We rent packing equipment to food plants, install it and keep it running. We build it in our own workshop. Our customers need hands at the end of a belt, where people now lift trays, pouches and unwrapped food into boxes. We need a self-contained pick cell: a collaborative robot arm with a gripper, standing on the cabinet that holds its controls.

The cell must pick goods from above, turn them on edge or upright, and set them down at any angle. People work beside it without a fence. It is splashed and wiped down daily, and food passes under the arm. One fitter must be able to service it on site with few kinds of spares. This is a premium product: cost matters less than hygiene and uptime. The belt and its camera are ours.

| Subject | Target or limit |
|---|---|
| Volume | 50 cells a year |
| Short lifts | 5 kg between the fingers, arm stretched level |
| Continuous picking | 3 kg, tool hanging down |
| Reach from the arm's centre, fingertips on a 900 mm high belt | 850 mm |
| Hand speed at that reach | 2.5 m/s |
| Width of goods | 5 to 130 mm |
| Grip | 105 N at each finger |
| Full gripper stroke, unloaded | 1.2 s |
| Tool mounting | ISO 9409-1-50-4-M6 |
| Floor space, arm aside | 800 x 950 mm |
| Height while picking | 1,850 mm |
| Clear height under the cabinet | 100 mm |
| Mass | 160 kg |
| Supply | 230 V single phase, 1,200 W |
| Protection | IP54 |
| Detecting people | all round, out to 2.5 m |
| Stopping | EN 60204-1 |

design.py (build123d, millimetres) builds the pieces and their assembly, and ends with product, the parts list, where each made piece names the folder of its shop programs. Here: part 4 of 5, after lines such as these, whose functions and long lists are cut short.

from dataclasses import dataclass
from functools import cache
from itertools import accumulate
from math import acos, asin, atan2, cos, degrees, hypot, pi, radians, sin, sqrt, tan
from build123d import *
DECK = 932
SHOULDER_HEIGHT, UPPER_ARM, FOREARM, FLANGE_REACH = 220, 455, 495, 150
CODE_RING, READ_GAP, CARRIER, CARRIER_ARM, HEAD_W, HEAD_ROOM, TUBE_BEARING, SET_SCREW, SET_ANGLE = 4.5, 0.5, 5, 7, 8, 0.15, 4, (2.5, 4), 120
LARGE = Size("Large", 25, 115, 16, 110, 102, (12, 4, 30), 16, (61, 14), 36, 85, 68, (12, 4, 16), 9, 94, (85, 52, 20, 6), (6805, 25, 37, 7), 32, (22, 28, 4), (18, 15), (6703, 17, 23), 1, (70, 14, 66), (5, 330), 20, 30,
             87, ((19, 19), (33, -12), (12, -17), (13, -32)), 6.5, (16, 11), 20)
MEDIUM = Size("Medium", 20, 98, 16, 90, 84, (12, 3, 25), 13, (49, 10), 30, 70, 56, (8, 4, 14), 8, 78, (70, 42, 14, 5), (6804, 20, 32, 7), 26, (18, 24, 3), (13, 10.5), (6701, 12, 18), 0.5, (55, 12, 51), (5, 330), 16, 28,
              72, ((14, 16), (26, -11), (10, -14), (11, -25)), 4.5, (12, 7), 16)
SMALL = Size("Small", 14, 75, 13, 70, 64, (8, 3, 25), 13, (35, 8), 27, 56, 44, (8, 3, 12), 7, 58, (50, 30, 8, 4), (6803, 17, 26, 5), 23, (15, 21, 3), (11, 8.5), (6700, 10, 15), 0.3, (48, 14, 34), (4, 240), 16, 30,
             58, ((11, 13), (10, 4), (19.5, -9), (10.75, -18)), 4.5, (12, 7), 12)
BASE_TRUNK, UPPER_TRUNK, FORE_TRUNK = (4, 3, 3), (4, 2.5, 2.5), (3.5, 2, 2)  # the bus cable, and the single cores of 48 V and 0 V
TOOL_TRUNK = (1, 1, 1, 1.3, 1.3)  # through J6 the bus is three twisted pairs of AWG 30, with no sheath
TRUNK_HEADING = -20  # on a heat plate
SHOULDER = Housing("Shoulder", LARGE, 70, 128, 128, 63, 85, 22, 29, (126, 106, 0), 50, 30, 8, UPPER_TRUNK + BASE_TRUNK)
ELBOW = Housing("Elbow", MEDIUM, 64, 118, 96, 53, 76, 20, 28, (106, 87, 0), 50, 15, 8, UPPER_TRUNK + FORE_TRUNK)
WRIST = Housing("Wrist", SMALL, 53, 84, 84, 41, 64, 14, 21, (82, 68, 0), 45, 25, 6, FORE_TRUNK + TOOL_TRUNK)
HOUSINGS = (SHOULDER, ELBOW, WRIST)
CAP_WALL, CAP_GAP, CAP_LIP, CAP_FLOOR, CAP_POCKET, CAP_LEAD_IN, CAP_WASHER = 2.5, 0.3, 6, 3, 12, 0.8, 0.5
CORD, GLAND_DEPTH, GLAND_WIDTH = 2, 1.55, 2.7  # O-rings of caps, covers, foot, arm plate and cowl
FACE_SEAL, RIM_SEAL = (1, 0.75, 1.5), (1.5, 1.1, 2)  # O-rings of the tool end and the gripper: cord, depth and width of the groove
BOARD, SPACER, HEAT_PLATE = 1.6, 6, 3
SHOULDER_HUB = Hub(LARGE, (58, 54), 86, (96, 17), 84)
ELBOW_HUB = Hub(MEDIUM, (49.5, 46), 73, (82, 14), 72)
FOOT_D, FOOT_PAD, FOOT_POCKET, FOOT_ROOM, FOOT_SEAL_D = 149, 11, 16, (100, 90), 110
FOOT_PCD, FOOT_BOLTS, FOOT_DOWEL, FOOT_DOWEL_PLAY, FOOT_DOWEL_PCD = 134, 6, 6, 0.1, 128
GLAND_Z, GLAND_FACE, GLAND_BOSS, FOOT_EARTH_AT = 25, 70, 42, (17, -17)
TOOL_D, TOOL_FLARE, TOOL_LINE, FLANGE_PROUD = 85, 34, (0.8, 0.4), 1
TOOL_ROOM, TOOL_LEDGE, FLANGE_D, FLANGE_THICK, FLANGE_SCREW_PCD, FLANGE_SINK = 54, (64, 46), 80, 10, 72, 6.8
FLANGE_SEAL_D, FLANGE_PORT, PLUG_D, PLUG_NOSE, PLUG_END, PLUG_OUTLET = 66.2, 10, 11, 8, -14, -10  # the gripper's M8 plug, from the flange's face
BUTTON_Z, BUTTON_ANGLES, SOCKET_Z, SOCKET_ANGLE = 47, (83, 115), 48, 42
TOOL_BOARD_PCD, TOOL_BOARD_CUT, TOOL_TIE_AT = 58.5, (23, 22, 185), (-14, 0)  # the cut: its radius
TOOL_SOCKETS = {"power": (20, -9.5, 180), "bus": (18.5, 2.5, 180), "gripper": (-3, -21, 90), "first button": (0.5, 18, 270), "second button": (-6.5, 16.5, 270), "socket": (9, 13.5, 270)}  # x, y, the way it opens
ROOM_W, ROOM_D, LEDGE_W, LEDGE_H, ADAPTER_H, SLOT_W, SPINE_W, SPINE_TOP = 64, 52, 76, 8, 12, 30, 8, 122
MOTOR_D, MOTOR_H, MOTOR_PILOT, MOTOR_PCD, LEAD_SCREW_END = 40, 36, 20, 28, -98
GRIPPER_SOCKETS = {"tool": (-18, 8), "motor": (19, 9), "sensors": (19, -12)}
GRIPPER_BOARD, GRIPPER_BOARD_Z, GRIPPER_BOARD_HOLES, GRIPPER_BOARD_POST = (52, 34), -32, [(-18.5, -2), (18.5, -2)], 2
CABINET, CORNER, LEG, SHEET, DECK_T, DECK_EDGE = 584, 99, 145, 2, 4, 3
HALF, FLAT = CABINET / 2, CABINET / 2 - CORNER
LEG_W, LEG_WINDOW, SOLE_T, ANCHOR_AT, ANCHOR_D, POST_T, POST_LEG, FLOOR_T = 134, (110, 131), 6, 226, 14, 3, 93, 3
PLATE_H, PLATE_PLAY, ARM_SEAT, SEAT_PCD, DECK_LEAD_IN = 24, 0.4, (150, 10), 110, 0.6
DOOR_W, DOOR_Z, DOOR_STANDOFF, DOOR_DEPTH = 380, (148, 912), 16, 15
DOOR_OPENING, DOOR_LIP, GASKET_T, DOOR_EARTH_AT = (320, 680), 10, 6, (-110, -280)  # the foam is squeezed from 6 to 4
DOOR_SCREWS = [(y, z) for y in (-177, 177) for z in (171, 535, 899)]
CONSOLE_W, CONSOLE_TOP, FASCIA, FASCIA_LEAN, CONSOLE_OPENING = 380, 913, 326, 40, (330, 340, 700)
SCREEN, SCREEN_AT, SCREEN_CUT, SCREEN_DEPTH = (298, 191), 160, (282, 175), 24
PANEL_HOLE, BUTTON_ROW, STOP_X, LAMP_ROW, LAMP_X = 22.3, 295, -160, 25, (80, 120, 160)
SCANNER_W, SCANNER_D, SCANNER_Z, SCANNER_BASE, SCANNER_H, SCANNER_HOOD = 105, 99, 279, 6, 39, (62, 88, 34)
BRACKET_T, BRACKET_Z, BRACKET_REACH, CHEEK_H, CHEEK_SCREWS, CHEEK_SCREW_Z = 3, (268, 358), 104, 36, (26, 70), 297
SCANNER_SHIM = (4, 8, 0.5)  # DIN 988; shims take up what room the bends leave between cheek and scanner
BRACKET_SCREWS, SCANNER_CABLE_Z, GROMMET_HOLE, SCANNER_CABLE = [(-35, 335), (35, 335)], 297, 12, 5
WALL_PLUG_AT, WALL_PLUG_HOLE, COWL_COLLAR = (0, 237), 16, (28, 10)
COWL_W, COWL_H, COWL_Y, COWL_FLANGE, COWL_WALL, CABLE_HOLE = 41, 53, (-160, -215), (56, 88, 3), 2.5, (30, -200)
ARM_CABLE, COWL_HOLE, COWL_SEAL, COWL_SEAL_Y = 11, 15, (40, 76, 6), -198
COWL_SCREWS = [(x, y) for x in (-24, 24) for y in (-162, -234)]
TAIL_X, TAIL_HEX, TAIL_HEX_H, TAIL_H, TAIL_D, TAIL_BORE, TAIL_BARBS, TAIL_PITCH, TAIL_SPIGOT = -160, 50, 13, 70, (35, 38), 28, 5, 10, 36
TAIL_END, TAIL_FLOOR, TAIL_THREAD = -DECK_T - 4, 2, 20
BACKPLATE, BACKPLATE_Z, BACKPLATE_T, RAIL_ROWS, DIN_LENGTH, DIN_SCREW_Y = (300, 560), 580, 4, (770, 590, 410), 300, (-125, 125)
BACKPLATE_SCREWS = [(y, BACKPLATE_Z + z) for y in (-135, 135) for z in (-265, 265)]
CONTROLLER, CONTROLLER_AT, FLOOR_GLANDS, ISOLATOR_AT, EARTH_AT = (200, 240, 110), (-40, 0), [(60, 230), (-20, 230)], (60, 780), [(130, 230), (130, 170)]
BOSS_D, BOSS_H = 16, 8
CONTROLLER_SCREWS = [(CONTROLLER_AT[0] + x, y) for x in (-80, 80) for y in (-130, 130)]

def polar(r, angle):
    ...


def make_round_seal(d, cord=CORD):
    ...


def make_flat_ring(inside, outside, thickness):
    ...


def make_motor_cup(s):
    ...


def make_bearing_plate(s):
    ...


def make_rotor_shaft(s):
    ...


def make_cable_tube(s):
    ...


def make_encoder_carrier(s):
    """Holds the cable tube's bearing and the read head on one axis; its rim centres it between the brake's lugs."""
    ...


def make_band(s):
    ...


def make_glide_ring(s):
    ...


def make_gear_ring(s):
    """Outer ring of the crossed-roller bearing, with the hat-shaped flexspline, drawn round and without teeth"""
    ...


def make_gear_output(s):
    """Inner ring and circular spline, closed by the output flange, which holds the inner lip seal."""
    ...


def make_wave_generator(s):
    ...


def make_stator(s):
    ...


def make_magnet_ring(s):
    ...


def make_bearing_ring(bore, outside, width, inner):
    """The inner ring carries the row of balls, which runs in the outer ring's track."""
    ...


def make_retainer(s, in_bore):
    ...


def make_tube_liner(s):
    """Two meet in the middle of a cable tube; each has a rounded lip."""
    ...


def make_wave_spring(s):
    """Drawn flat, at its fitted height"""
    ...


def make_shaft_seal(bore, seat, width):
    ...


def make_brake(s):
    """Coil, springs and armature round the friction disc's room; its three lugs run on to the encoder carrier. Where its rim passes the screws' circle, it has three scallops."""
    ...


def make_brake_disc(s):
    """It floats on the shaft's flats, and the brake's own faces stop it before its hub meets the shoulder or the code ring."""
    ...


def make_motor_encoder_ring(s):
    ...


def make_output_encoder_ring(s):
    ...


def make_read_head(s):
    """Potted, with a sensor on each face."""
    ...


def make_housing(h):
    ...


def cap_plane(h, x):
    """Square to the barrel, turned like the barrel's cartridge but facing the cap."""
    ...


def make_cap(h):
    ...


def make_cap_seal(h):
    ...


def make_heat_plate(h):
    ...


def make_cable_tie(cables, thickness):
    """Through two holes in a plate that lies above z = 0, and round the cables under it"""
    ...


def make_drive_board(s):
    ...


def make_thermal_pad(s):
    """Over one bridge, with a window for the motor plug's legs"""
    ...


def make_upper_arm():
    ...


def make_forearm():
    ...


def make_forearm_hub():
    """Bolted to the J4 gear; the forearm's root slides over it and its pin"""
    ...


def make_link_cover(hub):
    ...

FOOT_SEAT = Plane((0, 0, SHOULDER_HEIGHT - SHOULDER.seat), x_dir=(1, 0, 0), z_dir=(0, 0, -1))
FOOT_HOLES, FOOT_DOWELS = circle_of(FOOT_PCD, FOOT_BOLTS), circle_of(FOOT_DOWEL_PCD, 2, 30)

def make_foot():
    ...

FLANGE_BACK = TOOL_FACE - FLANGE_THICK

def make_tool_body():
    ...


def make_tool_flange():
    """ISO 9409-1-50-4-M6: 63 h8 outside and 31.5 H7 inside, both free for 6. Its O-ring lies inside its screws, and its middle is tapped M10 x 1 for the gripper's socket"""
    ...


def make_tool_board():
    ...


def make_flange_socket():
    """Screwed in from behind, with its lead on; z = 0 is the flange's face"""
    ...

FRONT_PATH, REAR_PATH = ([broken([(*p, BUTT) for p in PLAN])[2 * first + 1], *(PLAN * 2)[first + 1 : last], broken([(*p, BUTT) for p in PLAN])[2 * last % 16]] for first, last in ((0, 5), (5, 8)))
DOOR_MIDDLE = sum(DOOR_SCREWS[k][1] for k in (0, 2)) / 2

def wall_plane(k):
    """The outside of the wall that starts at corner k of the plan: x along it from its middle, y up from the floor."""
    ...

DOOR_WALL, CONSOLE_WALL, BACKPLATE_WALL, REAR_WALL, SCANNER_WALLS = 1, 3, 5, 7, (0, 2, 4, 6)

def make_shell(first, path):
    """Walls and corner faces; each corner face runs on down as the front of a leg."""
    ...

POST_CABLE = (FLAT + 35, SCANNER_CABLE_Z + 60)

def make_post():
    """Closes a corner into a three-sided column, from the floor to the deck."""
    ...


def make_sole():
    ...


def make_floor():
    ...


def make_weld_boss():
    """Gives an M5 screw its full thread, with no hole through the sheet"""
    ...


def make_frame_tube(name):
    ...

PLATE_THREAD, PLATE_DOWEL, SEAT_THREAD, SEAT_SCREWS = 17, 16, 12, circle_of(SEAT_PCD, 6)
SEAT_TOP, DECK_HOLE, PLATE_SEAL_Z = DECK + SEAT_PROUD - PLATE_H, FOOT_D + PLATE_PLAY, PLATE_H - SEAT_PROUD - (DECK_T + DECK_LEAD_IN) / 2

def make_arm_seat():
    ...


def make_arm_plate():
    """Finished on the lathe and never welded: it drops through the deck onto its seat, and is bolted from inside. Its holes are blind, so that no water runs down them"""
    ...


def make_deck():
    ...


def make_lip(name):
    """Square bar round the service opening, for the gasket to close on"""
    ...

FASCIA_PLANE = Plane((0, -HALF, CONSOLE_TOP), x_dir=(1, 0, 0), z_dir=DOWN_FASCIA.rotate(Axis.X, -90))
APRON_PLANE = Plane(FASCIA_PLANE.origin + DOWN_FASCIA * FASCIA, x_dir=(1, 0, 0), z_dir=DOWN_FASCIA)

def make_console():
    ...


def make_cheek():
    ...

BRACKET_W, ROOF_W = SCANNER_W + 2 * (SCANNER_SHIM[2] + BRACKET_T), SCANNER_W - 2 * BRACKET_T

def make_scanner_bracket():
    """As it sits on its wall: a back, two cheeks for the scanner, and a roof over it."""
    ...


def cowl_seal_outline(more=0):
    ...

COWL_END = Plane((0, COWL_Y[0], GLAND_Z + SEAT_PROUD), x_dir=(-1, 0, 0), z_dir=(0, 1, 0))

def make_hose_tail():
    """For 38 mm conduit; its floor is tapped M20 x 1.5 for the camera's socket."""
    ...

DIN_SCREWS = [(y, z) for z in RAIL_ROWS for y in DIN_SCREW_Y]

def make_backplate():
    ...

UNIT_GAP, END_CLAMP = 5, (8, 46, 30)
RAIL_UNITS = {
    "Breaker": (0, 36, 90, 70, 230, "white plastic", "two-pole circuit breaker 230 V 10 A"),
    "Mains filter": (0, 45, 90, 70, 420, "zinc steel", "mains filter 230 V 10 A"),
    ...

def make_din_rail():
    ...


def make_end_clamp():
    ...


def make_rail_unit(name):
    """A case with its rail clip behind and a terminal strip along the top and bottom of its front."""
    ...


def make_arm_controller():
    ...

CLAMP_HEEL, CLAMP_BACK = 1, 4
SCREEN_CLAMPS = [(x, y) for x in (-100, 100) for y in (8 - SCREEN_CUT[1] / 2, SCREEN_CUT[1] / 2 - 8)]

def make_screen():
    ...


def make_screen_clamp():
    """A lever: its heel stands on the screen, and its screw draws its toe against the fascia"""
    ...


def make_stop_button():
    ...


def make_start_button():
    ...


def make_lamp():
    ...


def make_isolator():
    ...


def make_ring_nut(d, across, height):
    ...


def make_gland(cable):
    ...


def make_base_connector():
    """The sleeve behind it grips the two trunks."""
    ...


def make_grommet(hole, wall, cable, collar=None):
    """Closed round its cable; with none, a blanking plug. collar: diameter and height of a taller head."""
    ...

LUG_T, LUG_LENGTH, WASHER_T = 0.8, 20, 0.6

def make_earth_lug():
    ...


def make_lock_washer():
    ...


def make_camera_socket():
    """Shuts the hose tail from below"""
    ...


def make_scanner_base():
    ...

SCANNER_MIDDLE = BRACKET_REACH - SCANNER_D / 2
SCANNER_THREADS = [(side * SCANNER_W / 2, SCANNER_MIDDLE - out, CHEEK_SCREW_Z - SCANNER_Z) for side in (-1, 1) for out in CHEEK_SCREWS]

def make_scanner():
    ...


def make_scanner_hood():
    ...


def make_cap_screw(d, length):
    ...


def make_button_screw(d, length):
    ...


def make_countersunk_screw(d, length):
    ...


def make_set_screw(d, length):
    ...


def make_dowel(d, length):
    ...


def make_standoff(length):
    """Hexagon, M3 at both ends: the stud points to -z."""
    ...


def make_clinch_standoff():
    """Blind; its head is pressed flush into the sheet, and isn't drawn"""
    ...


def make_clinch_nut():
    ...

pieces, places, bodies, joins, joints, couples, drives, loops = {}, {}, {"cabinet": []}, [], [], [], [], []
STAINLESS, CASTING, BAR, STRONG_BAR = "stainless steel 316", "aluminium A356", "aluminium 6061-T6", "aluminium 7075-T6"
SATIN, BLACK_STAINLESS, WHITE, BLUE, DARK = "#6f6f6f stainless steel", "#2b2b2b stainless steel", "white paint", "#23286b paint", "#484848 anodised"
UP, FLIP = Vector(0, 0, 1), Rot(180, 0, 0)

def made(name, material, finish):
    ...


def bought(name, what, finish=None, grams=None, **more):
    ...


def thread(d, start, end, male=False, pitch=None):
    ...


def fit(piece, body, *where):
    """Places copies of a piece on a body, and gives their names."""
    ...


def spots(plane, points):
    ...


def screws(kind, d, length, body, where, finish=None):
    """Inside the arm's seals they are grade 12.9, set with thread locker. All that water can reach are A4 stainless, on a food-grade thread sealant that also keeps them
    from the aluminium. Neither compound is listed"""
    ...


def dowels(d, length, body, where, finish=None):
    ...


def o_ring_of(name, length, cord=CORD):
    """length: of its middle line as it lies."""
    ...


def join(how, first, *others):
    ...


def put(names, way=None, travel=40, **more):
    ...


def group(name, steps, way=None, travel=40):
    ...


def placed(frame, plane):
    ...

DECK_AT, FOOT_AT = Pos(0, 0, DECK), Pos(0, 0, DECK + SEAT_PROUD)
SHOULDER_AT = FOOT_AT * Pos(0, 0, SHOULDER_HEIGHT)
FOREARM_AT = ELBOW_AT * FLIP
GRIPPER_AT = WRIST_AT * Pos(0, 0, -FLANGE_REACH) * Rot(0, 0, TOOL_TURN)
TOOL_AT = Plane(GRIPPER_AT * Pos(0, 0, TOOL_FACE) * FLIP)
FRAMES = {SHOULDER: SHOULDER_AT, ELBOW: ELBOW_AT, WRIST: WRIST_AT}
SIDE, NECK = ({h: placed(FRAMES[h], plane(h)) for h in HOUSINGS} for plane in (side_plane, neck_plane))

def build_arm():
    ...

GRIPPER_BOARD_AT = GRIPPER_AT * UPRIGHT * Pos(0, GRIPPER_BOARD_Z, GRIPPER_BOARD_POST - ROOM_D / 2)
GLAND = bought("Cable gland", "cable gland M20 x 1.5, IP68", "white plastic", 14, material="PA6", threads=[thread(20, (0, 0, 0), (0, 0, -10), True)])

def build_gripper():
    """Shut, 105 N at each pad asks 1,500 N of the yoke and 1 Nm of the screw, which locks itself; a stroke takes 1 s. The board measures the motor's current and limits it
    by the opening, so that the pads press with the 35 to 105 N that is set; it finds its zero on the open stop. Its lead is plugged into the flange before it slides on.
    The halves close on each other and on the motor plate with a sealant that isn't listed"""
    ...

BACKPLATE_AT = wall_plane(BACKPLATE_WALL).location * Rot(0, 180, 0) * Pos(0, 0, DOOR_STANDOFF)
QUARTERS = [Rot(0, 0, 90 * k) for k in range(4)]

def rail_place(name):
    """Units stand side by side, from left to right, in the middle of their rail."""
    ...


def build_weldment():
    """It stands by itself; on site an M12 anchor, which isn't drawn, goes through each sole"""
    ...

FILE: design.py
PANEL_DEVICES = {"Stop button": (FASCIA_PLANE.location * Pos(STOP_X, -BUTTON_ROW), "emergency stop button 22 mm, two NC contacts 24 V", "#c8281e plastic"),
                 "Start button": (FASCIA_PLANE.location * Pos(0, -BUTTON_ROW), "lit push button 22 mm 24 V", "#46d246 plastic"),
                 **{f"{colour} lamp": (APRON_PLANE.location * Pos(x, -LAMP_ROW), f"{colour.lower()} LED pilot lamp 22 mm 24 V", shade + " plastic") for x, colour, shade in zip(LAMP_X, ("Green", "Amber", "Red"), ("#46d246", "#f07820", "#e8342c"))},
                 "Isolator": (wall_plane(REAR_WALL).location * Pos(*ISOLATOR_AT), "lockable two-pole isolator switch 230 V 16 A", "red plastic")}
SCREEN_PLACE = FASCIA_PLANE.location * Pos(0, -SCREEN_AT)
SCANNER_AT = [wall_plane(k).location * Pos(0, SCANNER_Z, SCANNER_MIDDLE) * Rot(-90, 0, 0) for k in SCANNER_WALLS]
BOSS_TOP, CAMERA_SOCKET_AT = LEG + FLOOR_T + BOSS_H, Pos(TAIL_X, 0, DECK + TAIL_END)
PANEL_AT = wall_plane(DOOR_WALL).location * Pos(0, sum(DOOR_Z) / 2, DOOR_STANDOFF)
PANEL_BOSS_AT = PANEL_AT * Pos(*DOOR_EARTH_AT, -SHEET) * FLIP
EARTH_LUGS = [*spots(Pos(0, 0, BOSS_TOP + WASHER_T), EARTH_AT), PANEL_BOSS_AT * Pos(0, 0, BOSS_H + WASHER_T)]
GROMMET_AT = [turn * Plane.XZ.offset(-FLAT).location * Pos(*POST_CABLE) for turn in QUARTERS]


def from_inside(names, way, lift):
    """In by the service opening, through the middle of the cabinet and, if they sit in the console, on through its opening."""
    steps = []
    for name in names:
        piece, copy = name.rsplit("-", 1)
        seat = places[piece][int(copy) - 1].position
        lifted = seat + Vector(way) * lift
        stations = [seat, lifted, *([Vector(0, -HALF, CONSOLE_OPENING[2])] if seat.Y < -HALF else []), Vector(-100, 0, CONSOLE_OPENING[2]), Vector(-CABINET, 0, CONSOLE_OPENING[2])]
        steps.append(put([name], path=[list(b - a) for a, b in zip(stations, stations[1:])]))
    return steps


def build_arm_plate():
    plate = fit(made("Arm plate", STAINLESS, SATIN), "cabinet", Pos(0, 0, SEAT_TOP))
    seal = fit(o_ring_of("Arm plate seal", pi * (DECK_HOLE - GLAND_DEPTH)), "cabinet", Pos(0, 0, SEAT_TOP + PLATE_SEAL_Z))
    pins = dowels(FOOT_DOWEL, 24, "cabinet", spots(FOOT_AT * Pos(0, 0, -PLATE_DOWEL), FOOT_DOWELS), "stainless steel")
    bolts = screws("Cap", 8, 20, "cabinet", [p * FLIP for p in spots(Pos(0, 0, SEAT_TOP - ARM_SEAT[1]), SEAT_SCREWS)])
    join("press", plate, pins)
    return [*group("arm plate", [put(plate), put(pins, UP), put(seal, UP)], UP), *from_inside(bolts, -UP, 60)]


def earth_point(place):
    washer = fit(bought("Lock washer", "toothed lock washer M5 for an earth screw", "stainless steel", 0.3, material="stainless steel 304"), "cabinet", place * Pos(0, 0, -WASHER_T))
    lug = fit(bought("Earth lug", "earth ring lug M5, tinned", "nickel", 3, material="copper"), "cabinet", place)
    return washer + lug + screws("Cap", 5, 8, "cabinet", [place * Pos(0, 0, LUG_T)])


def grommet(name, what, place, into, finish="black rubber"):
    copy = fit(bought(name, what, finish, 1, material="rubber EPDM"), "cabinet", place)
    join("snap", copy, [into])
    return put(copy, Plane(place).z_dir, 15)


def build_fittings():
    steps, door = [], Vector(-1, 0, 0)
    bought("Panel nut", "panel nut M22 x 1", "black plastic", 3, material="PA6", threads=[thread(22, (0, 0, 0), (0, 0, 5))])
    for name, (place, what, finish) in PANEL_DEVICES.items():
        way = Plane(place).z_dir
        steps += [put(fit(bought(name, what, finish, 45, threads=[thread(22, (0, 0, 0), (0, 0, -14), True)]), "cabinet", place), way), *from_inside(fit("Panel nut", "cabinet", place * Pos(0, 0, -SHEET - 5)), -way, 32)]
    threads = [thread(4, (*p, -SCREEN_DEPTH), (*p, 8 - SCREEN_DEPTH)) for p in SCREEN_CLAMPS]
    screen = fit(bought("Touchscreen", "12.1 inch wide panel touchscreen 24 V 20 W, IP66 front", "#101418 plastic", 1600, threads=threads), "cabinet", SCREEN_PLACE)
    toes = [SCREEN_PLACE * Pos(x, y, -SCREEN_DEPTH) * Rot(0, 0, 180 * (y < 0)) for x, y in SCREEN_CLAMPS]
    clamps = fit(bought("Screen clamp", "panel clamp for the touchscreen", "zinc steel", 18, material="mild steel S235"), "cabinet", *toes)
    steps += [put(screen, FASCIA_PLANE.z_dir), *from_inside(clamps + screws("Cap", 4, 10, "cabinet", [p * Pos(0, 0, -CLAMP_BACK) * FLIP for p in toes]), -FASCIA_PLANE.z_dir, 25)]
    steps += [grommet("Post grommet", "sealing grommet for a 5 cable, 12 hole, 3 mm sheet", place, f"Post-{k + 1}") for k, place in enumerate(GROMMET_AT)]
    scanner = "safety laser scanner 24 V, 275 degrees, 3 m field, two OSSD outputs"
    for k, place, shell in zip(SCANNER_WALLS, SCANNER_AT, ["Front shell-1"] * 3 + ["Rear shell-1"]):
        wall = wall_plane(k)
        threads = [thread(4, p, (p[0] * (1 - 16 / SCANNER_W), *p[1:])) for p in SCANNER_THREADS]
        unit = (fit(bought("Scanner", scanner, "#303030 plastic", 480, threads=threads), "cabinet", place) + fit(bought("Scanner base", scanner, "#f5c400 plastic", 100), "cabinet", place)
                + fit(bought("Scanner hood", scanner, "black plastic", 90), "cabinet", place * Pos(0, 0, SCANNER_H)))
        steps += [put(fit(made("Scanner bracket", STAINLESS, SATIN), "cabinet", wall), wall.z_dir), put(screws("Button", 5, 8, "cabinet", spots(wall.offset(BRACKET_T), BRACKET_SCREWS)), wall.z_dir, 20)]
        steps += [grommet("Scanner grommet", "sealing grommet for a 5 cable, 12 hole, 5 mm of sheet", wall.location * Pos(0, SCANNER_CABLE_Z, BRACKET_T), shell), put(unit, wall.z_dir, 120)]
        steps.append(grommet("Wall plug", f"blanking grommet for a {WALL_PLUG_HOLE} hole, {SHEET} mm sheet", wall.location * Pos(*WALL_PLUG_AT), shell, "#6f6f6f rubber"))
        for side in (-1, 1):
            heads = [Plane(wall.from_local_coords((side * BRACKET_W / 2, CHEEK_SCREW_Z, out)), z_dir=wall.x_dir * side) for out in CHEEK_SCREWS]
            shim = bought("Scanner shim", "shim washer DIN 988 {} x {} x {}, A4".format(*SCANNER_SHIM), "stainless steel", 0.15, material=STAINLESS)
            steps.append(put(fit(shim, "cabinet", *[p.offset(-BRACKET_T - SCANNER_SHIM[2]) for p in heads]), UP, 30))
            steps.append(put(screws("Button", 4, 10, "cabinet", heads), wall.x_dir * side, 20))
    glands = [Pos(*p, LEG) * FLIP for p in FLOOR_GLANDS]
    bought("Gland nut", "lock nut M20 x 1.5", "white plastic", 3, material="PA6", threads=[thread(20, (0, 0, 0), (0, 0, 5))])
    steps += [put(fit(GLAND, "cabinet", *glands), -UP), *from_inside(fit("Gland nut", "cabinet", *[p * Pos(0, 0, -FLOOR_T - 5) for p in glands]), UP, 20)]
    threads = [thread(TAIL_THREAD, (0, 0, 0), (0, 0, TAIL_FLOOR - TAIL_END), True)]
    camera = fit(bought("Camera socket", "sealed M12 Ethernet socket, M20 x 1.5 body", "nickel", 35, material="brass C360", threads=threads), "cabinet", CAMERA_SOCKET_AT)
    steps += from_inside(earth_point(EARTH_LUGS[0]) + earth_point(EARTH_LUGS[1]), UP, 20) + from_inside(camera, -UP, 90)
    rails = fit(bought("DIN rail", f"DIN rail EN 60715 35 x 7.5, {DIN_LENGTH} long", "zinc steel", 95, material="galvanised steel DX51D"), "cabinet", *spots(BACKPLATE_AT, [(0, z, BACKPLATE_T) for z in RAIL_ROWS]))
    bench = [put(fit(made("Backplate", "mild steel S235", "zinc steel"), "cabinet", BACKPLATE_AT)), put(rails, door), put(screws("Button", 4, 5, "cabinet", spots(BACKPLATE_AT * Pos(0, 0, BACKPLATE_T + 1), DIN_SCREWS)), door)]
    for name, (row, _, _, _, grams, finish, what) in RAIL_UNITS.items():
        unit = fit(bought(name, what, finish, grams, material="PA6"), "cabinet", rail_place(name))
        join("snap", unit, [rails[row]])
        bench.append(put(unit, door))
    bought("End clamp", "snap-on end clamp for a 35 mm DIN rail", "grey plastic", 9, material="PA6")
    for row, rail in enumerate(rails):
        reach = (sum(unit[1] + UNIT_GAP for unit in RAIL_UNITS.values() if unit[0] == row) - UNIT_GAP + END_CLAMP[0]) / 2
        ends = fit("End clamp", "cabinet", *spots(BACKPLATE_AT, [(x, RAIL_ROWS[row], BACKPLATE_T) for x in (-reach, reach)]))
        join("snap", ends, [rail])
        bench.append(put(ends, door))
    steps += [*group("backplate", bench, door, 620), put(screws("Button", 6, 12, "cabinet", spots(BACKPLATE_AT * Pos(0, 0, BACKPLATE_T), BACKPLATE_SCREWS)), door, 30)]
    controller = fit(bought("Arm controller", "six-axis arm controller 24 V logic, 48 V 30 A drive rail with soft start, two-channel safe torque off, EtherCAT", "dark grey paint", 4500), "cabinet", Pos(*CONTROLLER_AT, BOSS_TOP))
    return steps + [put(controller, path=[[0, 0, 70], [-420, 0, 0]]), *from_inside(screws("Cap", 5, 8, "cabinet", spots(Pos(0, 0, BOSS_TOP + 2), CONTROLLER_SCREWS)), UP, 140)]

def close_cabinet():
    wall = wall_plane(DOOR_WALL)
    cowl = fit(made("Cowl", "PA12", "#343a86 paint"), "cabinet", DECK_AT)
    seal = fit(bought("Cowl seal", f"O-ring {round(cowl_seal_outline().wire().length / pi) - CORD} x {CORD}", "white plastic", 1, material="silicone"), "cabinet", DECK_AT * Pos(0, 0, GLAND_DEPTH / 2))
    inlet = grommet("Cowl grommet", "sealing grommet for an 11 cable, 15 hole, 2.5 mm wall", DECK_AT * COWL_END.location, cowl[0])
    gasket = fit(made("Panel gasket", "foam", "dark grey rubber"), "cabinet", wall.location * Pos(0, DOOR_MIDDLE, DOOR_STANDOFF - SHEET - GASKET_T))  # closed-cell EPDM, with its own adhesive
    panel, boss = fit(made("Service panel", STAINLESS, SATIN), "cabinet", PANEL_AT), fit("Weld boss", "cabinet", PANEL_BOSS_AT)
    join("glue", panel, gasket), join("weld", panel, boss)
    inside = [put([name], -wall.z_dir) for name in boss + gasket + earth_point(EARTH_LUGS[2])]
    return [*group("cowl", [put(cowl), put(seal, -UP, 15), inlet], UP), put(screws("Button", 3, 6, "cabinet", spots(DECK_AT * Pos(0, 0, COWL_FLANGE[2]), COWL_SCREWS)), UP, 15),
            *group("panel", [put(panel), *inside], wall.z_dir), put(screws("Button", 6, 12, "cabinet", spots(wall.offset(DOOR_STANDOFF), DOOR_SCREWS)), wall.z_dir, 20)]


order = [*build_weldment(), *build_arm_plate(), *build_fittings(), *build_arm(), *build_gripper(), *close_cabinet()]


cables = []
BUS, SIGNAL, CORD_SHEATH, EARTH = "#7a4fb0 plastic", "grey plastic", "black plastic", "#b8c81e plastic"
POWER, MAINS, CONTROL, PHASES = ("red plastic", "black plastic"), ("brown plastic", "blue plastic"), ("grey plastic", "white plastic"), ("red plastic", "yellow plastic", "blue plastic")

EARTHED, FOUR_CORES = (*MAINS, EARTH), (*POWER, *CONTROL)
FOOT_COIL = (26, 31, 34.5), (11, 6, 2.5), 3.25  # J1: each trunk's radius and lowest level, turns
TOOL_COIL = (9, 25), 40.5, 90, 4.25  # J6: first and last radius, level of the band's middle, angle of its outer end, turns
# The leads' ways into the J6 coil from the cable tube, and out of it through the tool board's cut: radius, angle, level, and how far their row leans toward the axis
TOOL_COIL_IN, TOOL_COIL_OUT = [(3, 290, 36, 55), (5.5, 325, 39, 35)], [(26, 120, 45, 15), (24.5, 150, 48, 30), (30, 175, 51, 45)]
TOOL_BEND = 13  # one radius for the corners of all five leads, so that they stay side by side


def run(body, frame, *corners):
    return [(body, spot.position) for spot in spots(frame, corners)]


def cable(d, finish, *runs, bend=4):
    """Straight from corner to corner; each corner is rounded to bend diameters, or to what its legs allow. Several finishes: that many cores side by side."""
    cores = [finish] if isinstance(finish, str) else finish
    lay = 0 if len(cores) == 1 else (d / 2 + 0.05) / sin(pi / len(cores))
    owners, points = zip(*(station for stations in runs for station in stations))
    legs = [b - a for a, b in zip(points, points[1:])]
    leans = [0, *(tan(radians(a.get_angle(b)) / 2) for a, b in zip(legs, legs[1:])), 0]
    room = [leg.length * 0.98 / max(p + q, 1e-6) for leg, p, q in zip(legs, leans, leans[1:])]
    through = [(owners[0], points[0], legs[0])]
    for k in range(1, len(legs)):
        back = leans[k] * min(bend * d + lay, room[k - 1], room[k])
        through += [(owners[k], points[k] + leg.normalized() * side * back, leg) for side, leg in ((-1, legs[k - 1]), (1, legs[k]))][: 1 + (back > 0.3)]
    through.append((owners[-1], points[-1], legs[-1]))
    for k, core in enumerate(cores):
        aside, stations = Plane((0, 0, 0), z_dir=legs[0]).x_dir.rotate(Axis((0, 0, 0), legs[0]), 360 * k / len(cores)), []
        for (body, p, way), (_, _, before) in zip(through, through[:1] + through):
            if before.get_angle(way) > 0.01:
                aside = aside.rotate(Axis((0, 0, 0), before.cross(way)), before.get_angle(way))
            stations.append([body, [round(v, 2) for v in p + aside * lay], [round(v, 4) for v in way.normalized()]])
        cables.append({"d": d, "finish": core, "through": stations})


def housing_run(h, *corners):
    """x points away from the neck, z toward the cap."""
    return run(h.name.lower(), placed(FRAMES[h], cap_plane(h, 0)), *corners)


def round_the_board(h, d, y, below, socket, loop):
    """From behind the heat plate round the board's free edge, past the cap's stud and down into a socket; loop: how high it stands over the board."""
    edge, top, (x, across) = sqrt((h.size.board_d / 2 + d + 0.5) ** 2 - y * y), h.board_x + BOARD, h.size.sockets[socket]
    past = [(h.size.post_r / 3, y / 2, top + loop)] if x > h.size.post_r / 2 and y > 0 > across else []
    return [(edge, y, below), (edge, y, top + loop), *past, (x, across, top + loop), (x, across, top)]


def joint_leads(h, d, loop):
    """From each stator, brake and read head of a housing to its board."""
    s, body = h.size, h.name.lower()
    leads = [(d, PHASES, "motor", [(*s.lead_hole, s.cup_floor + 1)], 0),
             (1.5, SIGNAL, "feedback", [(*polar(s.brake[0] / 2, 320), s.cup_end - 1), (*polar(s.brake[0] / 2 + 2, 320), s.cup_end - 5)], d + 1.2),
             (1.5, SIGNAL, "feedback", [(s.carrier_r - 1, -2.5, s.carrier_end)], -d - 1.2)]
    for which, seat, lane in (("side", SIDE[h], 0.33 * s.board_d / 2 + 3), ("neck", NECK[h], 0.33 * s.board_d / 2 + 2 * d + 7)):
        for size, finish, plug, start, aside in leads:
            width, (x, y, _) = size * (2.2 if plug == "motor" else 1), start[-1]
            below = h.plate_x - 4 - width / 2
            clear = s.tube_end - (1 if which == "side" else 4)
            behind = [] if which == "side" else [(-h.seat - clear, s.post_r / 2 + aside, 3), (0, s.post_r / 2 + aside, below)]
            cable(size, finish, run(body, seat, *start, (x, min(y, -9), clear)), housing_run(h, *behind, *round_the_board(h, width, lane + aside, below, f"{which} {plug}", loop - 3 * (plug != "motor"))))


def lane_of(trunks, k):
    """How far the k-th of cables that lie side by side is off their middle."""
    return (sum(trunks) - trunks[k]) / 2 - sum(trunks[:k])


def plug_of(trunks, k):
    """The plug that the k-th lead ends in, and its place from that plug's middle. The bus comes first, and the two power cores last."""
    bus = len(trunks) - 2
    return ("bus", (bus - 1) / 2 - k) if k < bus else ("power", bus + 0.5 - k)


def trunk_way(h, end, k):
    """From a cable tube's mouth through the tie on the heat plate, which takes the twist, and round the board's edge to a socket."""
    s, slot, (tie, middle) = h.size, k + 3 * (end == "neck"), h.tie_at
    plug, place = plug_of(h.trunks[3:] if end == "neck" else h.trunks[:3], k)
    d, lane, (x, y) = h.trunks[slot], middle + lane_of(h.trunks, slot), s.sockets[f"{end} {plug}"]
    back, top, edge = h.plate_x - d / 2, h.board_x + BOARD, sqrt((s.board_d / 2 + 5.5) ** 2 - lane**2)
    loop, aside = top + (s.board_d / 3 if plug == "power" else h.trunks[0] * 3.3 + 4.5 * (end == "neck")), place * (d + 0.2)
    on_plate = lambda along, z: tuple(Vector(along, lane, z).rotate(Axis.Z, TRUNK_HEADING))
    if end == "side":
        start = [on_plate(0, -h.side - s.tube_end), on_plate(0, back)]
    else:
        start = [(-h.seat - s.tube_end + out, lane_of(h.trunks[3:], k), 0) for out in (0, 10)] + [on_plate(0, back)]
    past_stud = [(3, 0.75 * y + aside, loop)] if end == "neck" and plug == "bus" else []
    return housing_run(h, *start, on_plate(tie + 1.5, back), on_plate(edge, back), on_plate(edge, loop), *past_stud, (x, y + aside, loop), (x, y + aside, top))


def coil(radii, levels, last, turns):
    """Corners of a loose coil that ends at the angle last; it winds up or opens as its joint turns."""
    count = round(12 * turns)
    return [(*polar(radii[0] + (radii[1] - radii[0]) * k / count, last - 30 * (count - k)), levels[0] + (levels[1] - levels[0]) * k / count) for k in range(count + 1)]


def trunk(k, finish):
    """One of the three torsion cables that go from board to board, side by side through the hollow joints and their liners. The links leave them slack, and J1 a coil."""
    sets = BASE_TRUNK, UPPER_TRUNK, FORE_TRUNK
    d, y = [trunks[k] for trunks in sets], [-lane_of(trunks, k) for trunks in sets]
    (r, low), mouth = (FOOT_COIL[0][k], FOOT_COIL[1][k]), {h: -h.side - h.size.out_z for h in HOUSINGS}
    cable(d[0], finish, run("cabinet", FOOT_AT, (y[0], 20 - GLAND_FACE, GLAND_Z), (y[0], -r - 2, GLAND_Z), *coil((r, r), (GLAND_Z, low), 50, FOOT_COIL[2]), (*polar(0.9 * r, 110), low), (0, y[0], low + 14),
                            (0, y[0], FOOT_SEAT.origin.Z - LARGE.out_z)), trunk_way(SHOULDER, "neck", k), bend=10)
    cable(d[1], finish, trunk_way(SHOULDER, "side", k)[::-1],
          run("upper arm", SHOULDER_AT, (mouth[SHOULDER], y[1], 0), (-135, y[1], 0), (-135, y[1], 70), (-130, y[1] + 18, 160), (-122, y[1] - 14, 300), (-120, y[1], 390), (-120, y[1], UPPER_ARM), (mouth[ELBOW], y[1], UPPER_ARM)),
          trunk_way(ELBOW, "side", k), bend=10)
    cable(d[2], finish, trunk_way(ELBOW, "neck", k)[::-1],
          run("forearm", FOREARM_AT, (0, -y[2], 150), (-66, -y[2], 225), (-90, 10 - y[2], 310), (-95, -8 - y[2], 400), (-96, -y[2], 450), (-96, -y[2], FOREARM), (mouth[WRIST], -y[2], FOREARM)), trunk_way(WRIST, "side", k), bend=10)


def tool_trunk(k, finish):
    """One of the five leads through J6. In the tool body they are laminated side by side between two PTFE tapes, to a flat band that stands on its edge and is coiled like
    a clock spring: it winds in or opens by more than a turn. Before and after the coil they are loose. The tapes aren't drawn"""
    d, lane, (plug, place), (radii, level, last, turns) = TOOL_TRUNK[k], lane_of(TOOL_TRUNK, k), plug_of(TOOL_TRUNK, k), TOOL_COIL
    (x, y, _), top = TOOL_SOCKETS[plug], TOOL_LEDGE[1] + BOARD + d / 2 + 0.1
    in_row = lambda way: [(*polar(r - lane * sin(radians(lean)), angle), z + lane * cos(radians(lean))) for r, angle, z, lean in way]
    over_board = [(TOOL_TIE_AT[0] - 3 + lane / 2, lane, top), (TOOL_TIE_AT[0], lane, top), (-4, lane, top), (x - 9, y + 2 * place, top), (x, y + 2 * place, top)]
    cable(d, finish, trunk_way(WRIST, "neck", k)[::-1],
          run("tool", TOOL_AT, (0, lane, SMALL.out_z), *in_row(TOOL_COIL_IN), *coil(radii, [level + lane] * 2, last, turns), *in_row(TOOL_COIL_OUT), *over_board), bend=TOOL_BEND / d)


def tool_leads():
    """Each has a loop that lets its plug out."""
    low, high = TOOL_LEDGE[1] + BOARD + 1.8, FLANGE_BACK - 2.2
    for name, angle, z in (("first button", BUTTON_ANGLES[0], BUTTON_Z), ("second button", BUTTON_ANGLES[1], BUTTON_Z), ("socket", SOCKET_ANGLE, SOCKET_Z)):
        x, y, _ = TOOL_SOCKETS[name]
        cable(0.8, FOUR_CORES if name == "socket" else CONTROL, run("tool", TOOL_AT, (*polar(TOOL_D / 2 - 14, angle), z + 3), (*polar(TOOL_D / 2 - 20, angle), high), (x + 6.5, y - 9, high), (x, y - 9, low), (x, y, low)))
    (x, y, _), (u, v), beside = TOOL_SOCKETS["gripper"], GRIPPER_SOCKETS["tool"], -(MOTOR_D + ROOM_W) / 4
    cable(1.2, FOUR_CORES, run("tool", TOOL_AT, (x, y, low + 1), (x, y + 10, low + 1), (0, -5, FLANGE_BACK - 2)))
    slack = [(beside, 0, PLUG_OUTLET), (beside, 0, -30), (beside, -8, -47), (beside, 8, -47)]
    cable(1.2, FOUR_CORES, run("tool", GRIPPER_AT, (1 - PLUG_D, 0, PLUG_OUTLET), *slack), run("tool", GRIPPER_BOARD_AT, (beside, v + 9.5, 14), (u, v + 9.5, BOARD + 2.5), (u, v, BOARD + 2.5)))
    for name, d, cores, aside in (("motor", 1.3, PHASES, 3), ("sensors", 0.8, (*FOUR_CORES, PHASES[2]), -3)):
        x, y = GRIPPER_SOCKETS[name]
        plugged = [(x + 7, y, 9), (x + 7, y, BOARD + 1.6), (x, y, BOARD + 1.6)] if name == "motor" else [(x, y, 9), (x, y, BOARD)]  # the motor's socket opens to the side
        cable(d, cores, run("tool", GRIPPER_AT, *[(MOTOR_D / 2 + out, -out, GRIPPER_BOARD_Z + aside) for out in (-1, 9.5)]), run("tool", GRIPPER_BOARD_AT, (x + 6, y, 18), *plugged))


def terminal(name, row, k):
    """The k-th terminal of a unit's upper (1) or lower (-1) strip."""
    _, w, h, d = RAIL_UNITS[name][:4]
    return run("cabinet", rail_place(name), (12 * (k - (w // 14 - 1) / 2), row * (h - 12) / 2, d + 1))


def controller_plug(k):
    x, y = CONTROLLER_AT[0] + (CONTROLLER[0] - 50) / 2 * (1 if k < 4 else -1), CONTROLLER_AT[1] + 50 * (k % 4 - 1.5)
    return run("cabinet", Pos(x, y, BOSS_TOP + CONTROLLER[2] + 8), (0, 0, 0), (0, 0, 45))


def console_way(place, depth, slot):
    """From the back of a device out through the console's opening."""
    return run("cabinet", place, (0, 0, -depth), (0, 0, -depth - 16)) + run("cabinet", Pos(), (12 * slot, -HALF, CONSOLE_OPENING[2] - 20))


def cabinet_wiring():
    """Each wire rises from its terminal to one of eight layers in front of the units."""
    device = lambda name, slot: console_way(PANEL_DEVICES[name][0], 30, slot)
    scanner = lambda k: run("cabinet", QUARTERS[k], (*polar(wall_plane(6).origin.length + SCANNER_MIDDLE - SCANNER_D / 2, 45), SCANNER_CABLE_Z), (POST_CABLE[0], POST_CABLE[0], SCANNER_CABLE_Z),
                            (POST_CABLE[0], POST_CABLE[0], POST_CABLE[1]), (POST_CABLE[0], FLAT - 27, POST_CABLE[1]), (100, FLAT - 27, POST_CABLE[1]))
    gland = lambda k, top: run("cabinet", Pos(*FLOOR_GLANDS[k], LEG), (0, 0, -23), (0, 0, top))
    earth = lambda k, y: run("cabinet", EARTH_LUGS[k], (-LUG_LENGTH, y, 3), (-40, 2 * y, 3), (-40, 4 * y, 120))
    cable(8, CORD_SHEATH, gland(0, 560), run("cabinet", PANEL_DEVICES["Isolator"][0], (0, -70, -95), (0, -4, -85), (0, -4, -30)))
    wires = [(2.5, MAINS, run("cabinet", PANEL_DEVICES["Isolator"][0], (0, 4, -30), (0, 4, -50), (0, 60, -90)), ("Breaker", 1, 0)), (2.5, MAINS, ("Breaker", -1, 0), ("Mains filter", -1, 1)),
             (2.5, EARTHED, ("Mains filter", 1, 0), ("Drive supply", 1, 0)), (2.5, EARTHED, ("Mains filter", 1, 2), ("Logic supply", 1, 0)),
             (2.8, EARTH, run("cabinet", PANEL_DEVICES["Isolator"][0], (6, -4, -30), (8, -6, -55), (8, -90, -70)), earth(0, 1.5)), (2.8, EARTH, ("Mains filter", -1, 2), earth(0, -1.5)),
             (2.8, EARTH, ("Terminal block", -1, 4), earth(1, 1.5)), (2.8, EARTH, earth(2, 0) + run("cabinet", Pos(), (-150, 150, 420)), earth(1, -1.5)),
             (4, POWER, ("Drive supply", -1, 6), ("Drive breaker", 1, 0)), (4, POWER, ("Drive breaker", -1, 0), ("First contactor", 1, 0)),
             (4, POWER, ("First contactor", -1, 1), ("Second contactor", -1, 0)), (4, POWER, ("Second contactor", 1, 1), ("Shunt regulator", 1, 0)),
             (4, POWER, ("Shunt regulator", -1, 0), controller_plug(1)), (3, POWER, ("Logic supply", -1, 3), ("Terminal block", 1, 4)),
             (2, POWER, ("Terminal block", 1, 0), ("Safety controller", 1, 0)), (2, POWER, ("Terminal block", -1, 0), ("Vision computer", 1, 0)), (2, POWER, ("Terminal block", -1, 1), ("Network switch", 1, 0)),
             (2, POWER, ("Terminal block", -1, 2), ("Signal module", 1, 3)), (2, POWER, ("Terminal block", -1, 3), ("Stirring fan", 1, 4)), (2, POWER, ("Terminal block", 1, 3), controller_plug(3)),
             (2, POWER, ("Terminal block", 1, 2), console_way(SCREEN_PLACE * Pos(40, 0), SCREEN_DEPTH, 2)), (4, SIGNAL, ("Vision computer", 1, 2), console_way(SCREEN_PLACE, SCREEN_DEPTH, 1)),
             (1.8, FOUR_CORES, ("Safety controller", 1, 1), ("First contactor", 1, 2)), (1.8, FOUR_CORES, ("Safety controller", -1, 0), ("Second contactor", -1, 2)), (1.8, FOUR_CORES, ("Safety controller", 1, 2), device("Stop button", -4)),
             (SCANNER_CABLE, CORD_SHEATH, ("Safety controller", -1, 2), scanner(0)), (SCANNER_CABLE, CORD_SHEATH, ("Safety controller", -1, 1), scanner(2)), (1.8, FOUR_CORES, ("Safety controller", 1, 1), controller_plug(4)),
             (1.8, FOUR_CORES, ("Safety controller", -1, 1), controller_plug(5)),
             (1.8, CONTROL, ("Signal module", 1, 0), device("Start button", -1)), (1.8, CONTROL, ("Safety controller", 1, 0), console_way(PANEL_DEVICES["Start button"][0] * Pos(5, 0), 30, -0.4)),
             (1.8, SIGNAL, ("Signal module", 1, 1), device("Green lamp", 4)), (1.8, SIGNAL, ("Signal module", 1, 2), device("Amber lamp", 5)),
             (1.8, SIGNAL, ("Signal module", -1, 1), device("Red lamp", 6)),
             *[(1.8, POWER[1], ("Terminal block", row, k), console_way(PANEL_DEVICES[name][0] * Pos(5, 0), 30, slot)) for name, row, k, slot in (("Green lamp", 1, 1, 4.4), ("Amber lamp", 1, 1, 5.4), ("Red lamp", 1, 1, 6.4))],
             (8, SIGNAL, ("Signal module", -1, 3), gland(1, 150)),
             (4, BUS, ("Network switch", -1, 0), ("Vision computer", -1, 3)), (4, BUS, ("Network switch", -1, 2), ("Signal module", -1, 0)), (4, BUS, ("Network switch", -1, 1), controller_plug(2)),
             (5, BUS, ("Network switch", 1, 2), run("cabinet", CAMERA_SOCKET_AT, (0, 0, -11), (0, 0, -150))),
             (SCANNER_CABLE, CORD_SHEATH, ("Safety controller", -1, 0), scanner(1)), (SCANNER_CABLE, CORD_SHEATH, ("Safety controller", 1, 2), scanner(3))]
    for k, (d, finish, *ends) in enumerate(wires):
        layer = 100 - 7 * (k % 8)
        ends = [end if isinstance(end, list) else [(body, p) for body, foot in terminal(*end) for p in (foot, Vector(layer, foot.Y, foot.Z))] for end in ends]
        cable(d, finish, ends[0], ends[1][::-1])
    hole = CABLE_HOLE[1] - 5
    cable(ARM_CABLE, "white plastic", run("cabinet", FOOT_AT, (0, -GLAND_FACE - 15, GLAND_Z), (0, hole, GLAND_Z), (0, hole, -450)), run("cabinet", Pos(), (*tuple(controller_plug(0)[0][1])[:2], 340)), controller_plug(0)[:1])


for housing, lead, loop in ((SHOULDER, 2, 28), (ELBOW, 1.7, 22), (WRIST, 1.3, 20)):
    joint_leads(housing, lead, loop)
for index, sheath in enumerate((BUS, *POWER)):
    trunk(index, sheath)
for index, sheath in enumerate((BUS, BUS, BUS, *POWER)):
    tool_trunk(index, sheath)
tool_leads()
cabinet_wiring()


def copies(name, piece):
    return [place * piece for place in places[name]]


if __name__ == "__main__":
    assembly = Compound(children=[
        *copies("Floor", make_floor()),  # Floor
        *copies("Post", make_post()),  # Post
        *copies("Sole", make_sole()),  # Sole
        *copies("Rail", make_frame_tube("Rail")),  # Rail
        *copies("Cross beam", make_frame_tube("Cross beam")),  # Cross beam
        *copies("Arm seat", make_arm_seat()),  # Arm seat
        *copies("Arm plate", make_arm_plate()),  # Arm plate
        *copies("Arm plate seal", make_round_seal(DECK_HOLE - GLAND_DEPTH)),  # Arm plate seal
        *copies("Cap screw M8x20", make_cap_screw(8, 20)),  # Cap screw M8x20
        *copies("Deck", make_deck()),  # Deck
        *copies("Hose tail", make_hose_tail()),  # Hose tail
        *copies("Front shell", make_shell(0, FRONT_PATH)),  # Front shell
        *copies("Rear shell", make_shell(5, REAR_PATH)),  # Rear shell
        *copies("Console", make_console()),  # Console
        *copies("Cheek", make_cheek()),  # Cheek
        *copies("Lip upright", make_lip("Lip upright")),  # Lip upright
        *copies("Lip sill", make_lip("Lip sill")),  # Lip sill
        *copies("Weld boss", make_weld_boss()),  # Weld boss
        *copies("Clinch standoff", make_clinch_standoff()),  # Clinch standoff
        *copies("Clinch nut", make_clinch_nut()),  # Clinch nut
        *copies("Pin 6x24", make_dowel(6, 24)),  # Pin 6x24
        *copies("Stop button", make_stop_button()),  # Stop button
        *copies("Panel nut", make_ring_nut(22, 27, 5)),  # Panel nut
        *copies("Start button", make_start_button()),  # Start button
        *copies("Green lamp", make_lamp()),  # Green lamp
        *copies("Amber lamp", make_lamp()),  # Amber lamp
        *copies("Red lamp", make_lamp()),  # Red lamp
        *copies("Isolator", make_isolator()),  # Isolator
        *copies("Touchscreen", make_screen()),  # Touchscreen
        *copies("Screen clamp", make_screen_clamp()),  # Screen clamp
        *copies("Cap screw M4x10", make_cap_screw(4, 10)),  # Cap screw M4x10
        *copies("Post grommet", make_grommet(GROMMET_HOLE, POST_T, SCANNER_CABLE)),  # Post grommet
        *copies("Scanner", make_scanner()),  # Scanner
        *copies("Scanner base", make_scanner_base()),  # Scanner base
        *copies("Scanner hood", make_scanner_hood()),  # Scanner hood
        *copies("Scanner bracket", make_scanner_bracket()),  # Scanner bracket
        *copies("Button screw M5x8", make_button_screw(5, 8)),  # Button screw M5x8
        *copies("Scanner grommet", make_grommet(GROMMET_HOLE, SHEET + BRACKET_T, SCANNER_CABLE)),  # Scanner grommet
        *copies("Wall plug", make_grommet(WALL_PLUG_HOLE, SHEET, 0)),  # Wall plug
        *copies("Scanner shim", make_flat_ring(*SCANNER_SHIM)),  # Scanner shim
        *copies("Button screw M4x10", make_button_screw(4, 10)),  # Button screw M4x10
        *copies("Cable gland", make_gland(8)),  # Cable gland
        *copies("Gland nut", make_ring_nut(20, 26, 5)),  # Gland nut
        *copies("Camera socket", make_camera_socket()),  # Camera socket
        *copies("Lock washer", make_lock_washer()),  # Lock washer
        *copies("Earth lug", make_earth_lug()),  # Earth lug
        *copies("Cap screw M5x8", make_cap_screw(5, 8)),  # Cap screw M5x8
        *copies("DIN rail", make_din_rail()),  # DIN rail
        *copies("Backplate", make_backplate()),  # Backplate
        *copies("Button screw M4x5", make_button_screw(4, 5)),  # Button screw M4x5
        *copies("Breaker", make_rail_unit("Breaker")),  # Breaker
        *copies("Mains filter", make_rail_unit("Mains filter")),  # Mains filter
        *copies("Drive supply", make_rail_unit("Drive supply")),  # Drive supply
        *copies("Logic supply", make_rail_unit("Logic supply")),  # Logic supply
        *copies("Drive breaker", make_rail_unit("Drive breaker")),  # Drive breaker
        *copies("Shunt regulator", make_rail_unit("Shunt regulator")),  # Shunt regulator
        *copies("Second contactor", make_rail_unit("Second contactor")),  # Second contactor
        *copies("First contactor", make_rail_unit("First contactor")),  # First contactor
        *copies("Safety controller", make_rail_unit("Safety controller")),  # Safety controller
        *copies("Terminal block", make_rail_unit("Terminal block")),  # Terminal block
        *copies("Vision computer", make_rail_unit("Vision computer")),  # Vision computer
        *copies("Network switch", make_rail_unit("Network switch")),  # Network switch
        *copies("Signal module", make_rail_unit("Signal module")),  # Signal module
        *copies("Stirring fan", make_rail_unit("Stirring fan")),  # Stirring fan
        *copies("End clamp", make_end_clamp()),  # End clamp
        *copies("Button screw M6x12", make_button_screw(6, 12)),  # Button screw M6x12
        *copies("Arm controller", make_arm_controller()),  # Arm controller
        *copies("Large motor cup", make_motor_cup(LARGE)),  # Large motor cup
        *copies("Large bearing plate", make_bearing_plate(LARGE)),  # Large bearing plate
        *copies("Large rotor shaft", make_rotor_shaft(LARGE)),  # Large rotor shaft
        *copies("Large cable tube", make_cable_tube(LARGE)),  # Large cable tube
        *copies("Large gear ring", make_gear_ring(LARGE)),  # Large gear ring
        *copies("Large gear output", make_gear_output(LARGE)),  # Large gear output
        *copies("Large wave generator", make_wave_generator(LARGE)),  # Large wave generator
        *copies("Large inner seal", make_shaft_seal(*LARGE.inner_seal)),  # Large inner seal
        *copies("Large stator", make_stator(LARGE)),  # Large stator
        *copies("Large magnet ring", make_magnet_ring(LARGE)),  # Large magnet ring
        *copies("Large bearing inner ring", make_bearing_ring(*LARGE.bearing[1:], True)),  # Large bearing inner ring
        *copies("Large bearing outer ring", make_bearing_ring(*LARGE.bearing[1:], False)),  # Large bearing outer ring
        *copies("Large wave spring", make_wave_spring(LARGE)),  # Large wave spring
        *copies("Large bore retainer", make_retainer(LARGE, True)),  # Large bore retainer
        *copies("Large shaft retainer", make_retainer(LARGE, False)),  # Large shaft retainer
        *copies("Large tube liner", make_tube_liner(LARGE)),  # Large tube liner
        *copies("Large shaft seal", make_shaft_seal(LARGE.bearing[1], LARGE.seal_d, 4)),  # Large shaft seal
        *copies("Large brake", make_brake(LARGE)),  # Large brake
        *copies("Large brake disc", make_brake_disc(LARGE)),  # Large brake disc
        *copies("Large encoder carrier", make_encoder_carrier(LARGE)),  # Large encoder carrier
        *copies("Large tube bearing inner ring", make_bearing_ring(*LARGE.tube_bearing[1:], TUBE_BEARING, True)),  # Large tube bearing inner ring
        *copies("Large tube bearing outer ring", make_bearing_ring(*LARGE.tube_bearing[1:], TUBE_BEARING, False)),  # Large tube bearing outer ring
        *copies("Large motor encoder ring", make_motor_encoder_ring(LARGE)),  # Large motor encoder ring
        *copies("Large output encoder ring", make_output_encoder_ring(LARGE)),  # Large output encoder ring
        *copies("Large read head", make_read_head(LARGE)),  # Large read head
        *copies("Cap screw M2.5x20", make_cap_screw(2.5, 20)),  # Cap screw M2.5x20
        *copies("Cap screw M3x25", make_cap_screw(3, 25)),  # Cap screw M3x25
        *copies("Cap screw M4x30", make_cap_screw(4, 30)),  # Cap screw M4x30
        *copies("Cap screw M4x16", make_cap_screw(4, 16)),  # Cap screw M4x16
        *copies("Pin 4x10", make_dowel(4, 10)),  # Pin 4x10
        *copies("Pin 3x16", make_dowel(3, 16)),  # Pin 3x16
        *copies("Set screw M2.5x4", make_set_screw(*SET_SCREW)),  # Set screw M2.5x4
        *copies("Cap screw M3x30", make_cap_screw(3, 30)),  # Cap screw M3x30
        *copies("Large band", make_band(LARGE)),  # Large band

        *copies("Large glide ring", make_glide_ring(LARGE)),  # Large glide ring
        *copies("Medium motor cup", make_motor_cup(MEDIUM)),  # Medium motor cup
        *copies("Medium bearing plate", make_bearing_plate(MEDIUM)),  # Medium bearing plate
        *copies("Medium rotor shaft", make_rotor_shaft(MEDIUM)),  # Medium rotor shaft
        *copies("Medium cable tube", make_cable_tube(MEDIUM)),  # Medium cable tube
        *copies("Medium gear ring", make_gear_ring(MEDIUM)),  # Medium gear ring
        *copies("Medium gear output", make_gear_output(MEDIUM)),  # Medium gear output
        *copies("Medium wave generator", make_wave_generator(MEDIUM)),  # Medium wave generator
        *copies("Medium inner seal", make_shaft_seal(*MEDIUM.inner_seal)),  # Medium inner seal
        *copies("Medium stator", make_stator(MEDIUM)),  # Medium stator
        *copies("Medium magnet ring", make_magnet_ring(MEDIUM)),  # Medium magnet ring
        *copies("Medium bearing inner ring", make_bearing_ring(*MEDIUM.bearing[1:], True)),  # Medium bearing inner ring
        *copies("Medium bearing outer ring", make_bearing_ring(*MEDIUM.bearing[1:], False)),  # Medium bearing outer ring
        *copies("Medium wave spring", make_wave_spring(MEDIUM)),  # Medium wave spring
        *copies("Medium bore retainer", make_retainer(MEDIUM, True)),  # Medium bore retainer
        *copies("Medium shaft retainer", make_retainer(MEDIUM, False)),  # Medium shaft retainer
        *copies("Medium tube liner", make_tube_liner(MEDIUM)),  # Medium tube liner
        *copies("Medium shaft seal", make_shaft_seal(MEDIUM.bearing[1], MEDIUM.seal_d, 4)),  # Medium shaft seal
        *copies("Medium brake", make_brake(MEDIUM)),  # Medium brake
        *copies("Medium brake disc", make_brake_disc(MEDIUM)),  # Medium brake disc
        *copies("Medium encoder carrier", make_encoder_carrier(MEDIUM)),  # Medium encoder carrier
        *copies("Medium tube bearing inner ring", make_bearing_ring(*MEDIUM.tube_bearing[1:], TUBE_BEARING, True)),  # Medium tube bearing inner ring
        *copies("Medium tube bearing outer ring", make_bearing_ring(*MEDIUM.tube_bearing[1:], TUBE_BEARING, False)),  # Medium tube bearing outer ring
        *copies("Medium motor encoder ring", make_motor_encoder_ring(MEDIUM)),  # Medium motor encoder ring
        *copies("Medium output encoder ring", make_output_encoder_ring(MEDIUM)),  # Medium output encoder ring
        *copies("Medium read head", make_read_head(MEDIUM)),  # Medium read head
        *copies("Cap screw M2.5x16", make_cap_screw(2.5, 16)),  # Cap screw M2.5x16
        *copies("Cap screw M4x14", make_cap_screw(4, 14)),  # Cap screw M4x14
        *copies("Cap screw M3x28", make_cap_screw(3, 28)),  # Cap screw M3x28
        *copies("Medium band", make_band(MEDIUM)),  # Medium band
        *copies("Medium glide ring", make_glide_ring(MEDIUM)),  # Medium glide ring
        *copies("Small motor cup", make_motor_cup(SMALL)),  # Small motor cup
        *copies("Small bearing plate", make_bearing_plate(SMALL)),  # Small bearing plate
        *copies("Small rotor shaft", make_rotor_shaft(SMALL)),  # Small rotor shaft
        *copies("Small cable tube", make_cable_tube(SMALL)),  # Small cable tube
        *copies("Small gear ring", make_gear_ring(SMALL)),  # Small gear ring
        *copies("Small gear output", make_gear_output(SMALL)),  # Small gear output
        *copies("Small wave generator", make_wave_generator(SMALL)),  # Small wave generator
        *copies("Small inner seal", make_shaft_seal(*SMALL.inner_seal)),  # Small inner seal
        *copies("Small stator", make_stator(SMALL)),  # Small stator
        *copies("Small magnet ring", make_magnet_ring(SMALL)),  # Small magnet ring
        *copies("Small bearing inner ring", make_bearing_ring(*SMALL.bearing[1:], True)),  # Small bearing inner ring
        *copies("Small bearing outer ring", make_bearing_ring(*SMALL.bearing[1:], False)),  # Small bearing outer ring
        *copies("Small wave spring", make_wave_spring(SMALL)),  # Small wave spring
        *copies("Small bore retainer", make_retainer(SMALL, True)),  # Small bore retainer
        *copies("Small shaft retainer", make_retainer(SMALL, False)),  # Small shaft retainer
        *copies("Small tube liner", make_tube_liner(SMALL)),  # Small tube liner
        *copies("Small shaft seal", make_shaft_seal(SMALL.bearing[1], SMALL.seal_d, 4)),  # Small shaft seal
        *copies("Small brake", make_brake(SMALL)),  # Small brake
        *copies("Small brake disc", make_brake_disc(SMALL)),  # Small brake disc
        *copies("Small encoder carrier", make_encoder_carrier(SMALL)),  # Small encoder carrier
        *copies("Small tube bearing inner ring", make_bearing_ring(*SMALL.tube_bearing[1:], TUBE_BEARING, True)),  # Small tube bearing inner ring
        *copies("Small tube bearing outer ring", make_bearing_ring(*SMALL.tube_bearing[1:], TUBE_BEARING, False)),  # Small tube bearing outer ring
        *copies("Small motor encoder ring", make_motor_encoder_ring(SMALL)),  # Small motor encoder ring
        *copies("Small output encoder ring", make_output_encoder_ring(SMALL)),  # Small output encoder ring
        *copies("Small read head", make_read_head(SMALL)),  # Small read head
        *copies("Cap screw M3x12", make_cap_screw(3, 12)),  # Cap screw M3x12
        *copies("Small band", make_band(SMALL)),  # Small band
        *copies("Small glide ring", make_glide_ring(SMALL)),  # Small glide ring
        *copies("Foot", make_foot()),  # Foot
        *copies("Base connector", make_base_connector()),  # Base connector
        *copies("Foot seal", make_round_seal(FOOT_SEAL_D)),  # Foot seal
        *copies("Cap screw M8x25", make_cap_screw(8, 25)),  # Cap screw M8x25
        *copies("Upper arm", make_upper_arm()),  # Upper arm
        *copies("Forearm", make_forearm()),  # Forearm
        *copies("Forearm hub", make_forearm_hub()),  # Forearm hub
        *copies("Pin 3x8", make_dowel(3, 8)),  # Pin 3x8
        *copies("Countersunk screw M4x10", make_countersunk_screw(4, 10)),  # Countersunk screw M4x10
        *copies("Tool body", make_tool_body()),  # Tool body
        *copies("Tool flange", make_tool_flange()),  # Tool flange
        *copies("Flange seal", make_round_seal(FLANGE_SEAL_D, FACE_SEAL[0])),  # Flange seal
        *copies("Flange socket", make_flange_socket()),  # Flange socket
        *copies("Pin 3x10", make_dowel(3, 10)),  # Pin 3x10
        *copies("Countersunk screw M3x10", make_countersunk_screw(3, 10)),  # Countersunk screw M3x10
        *copies("Tool board", make_tool_board()),  # Tool board
        *copies("Tool cable tie", make_cable_tie(TOOL_TRUNK, BOARD)),  # Tool cable tie
        *copies("Shoulder housing", make_housing(SHOULDER)),  # Shoulder housing
        *copies("Shoulder board", make_drive_board(SHOULDER.size)),  # Shoulder board
        *copies("Shoulder thermal pad", make_thermal_pad(SHOULDER.size)),  # Shoulder thermal pad
        *copies("Shoulder heat plate", make_heat_plate(SHOULDER)),  # Shoulder heat plate
        *copies("Shoulder cable tie", make_cable_tie(SHOULDER.trunks, HEAT_PLATE)),  # Shoulder cable tie
        *copies("Standoff M3x30", make_standoff(30)),  # Standoff M3x30
        *copies("Standoff M3x6", make_standoff(6)),  # Standoff M3x6
        *copies("Shoulder cap", make_cap(SHOULDER)),  # Shoulder cap
        *copies("Shoulder cap seal", make_cap_seal(SHOULDER)),  # Shoulder cap seal
        *copies("Cap washer", make_flat_ring(3.2, 7, CAP_WASHER)),  # Cap washer
        *copies("Cap screw M3x8", make_cap_screw(3, 8)),  # Cap screw M3x8
        *copies("Shoulder cover", make_link_cover(SHOULDER_HUB)),  # Shoulder cover
        *copies("Shoulder cover seal", make_round_seal(SHOULDER_HUB.mouth - GLAND_DEPTH)),  # Shoulder cover seal
        *copies("Elbow housing", make_housing(ELBOW)),  # Elbow housing
        *copies("Elbow board", make_drive_board(ELBOW.size)),  # Elbow board
        *copies("Elbow thermal pad", make_thermal_pad(ELBOW.size)),  # Elbow thermal pad
        *copies("Elbow heat plate", make_heat_plate(ELBOW)),  # Elbow heat plate
        *copies("Elbow cable tie", make_cable_tie(ELBOW.trunks, HEAT_PLATE)),  # Elbow cable tie
        *copies("Standoff M3x15", make_standoff(15)),  # Standoff M3x15
        *copies("Elbow cap", make_cap(ELBOW)),  # Elbow cap
        *copies("Elbow cap seal", make_cap_seal(ELBOW)),  # Elbow cap seal
        *copies("Elbow cover", make_link_cover(ELBOW_HUB)),  # Elbow cover
        *copies("Elbow cover seal", make_round_seal(ELBOW_HUB.mouth - GLAND_DEPTH)),  # Elbow cover seal
        *copies("Wrist housing", make_housing(WRIST)),  # Wrist housing
        *copies("Standoff M3x50", make_standoff(50)),  # Standoff M3x50
        *copies("Standoff M3x45", make_standoff(45)),  # Standoff M3x45
        *copies("Standoff M3x25", make_standoff(25)),  # Standoff M3x25
        *copies("Wrist board", make_drive_board(WRIST.size)),  # Wrist board
        *copies("Wrist thermal pad", make_thermal_pad(WRIST.size)),  # Wrist thermal pad
        *copies("Wrist heat plate", make_heat_plate(WRIST)),  # Wrist heat plate
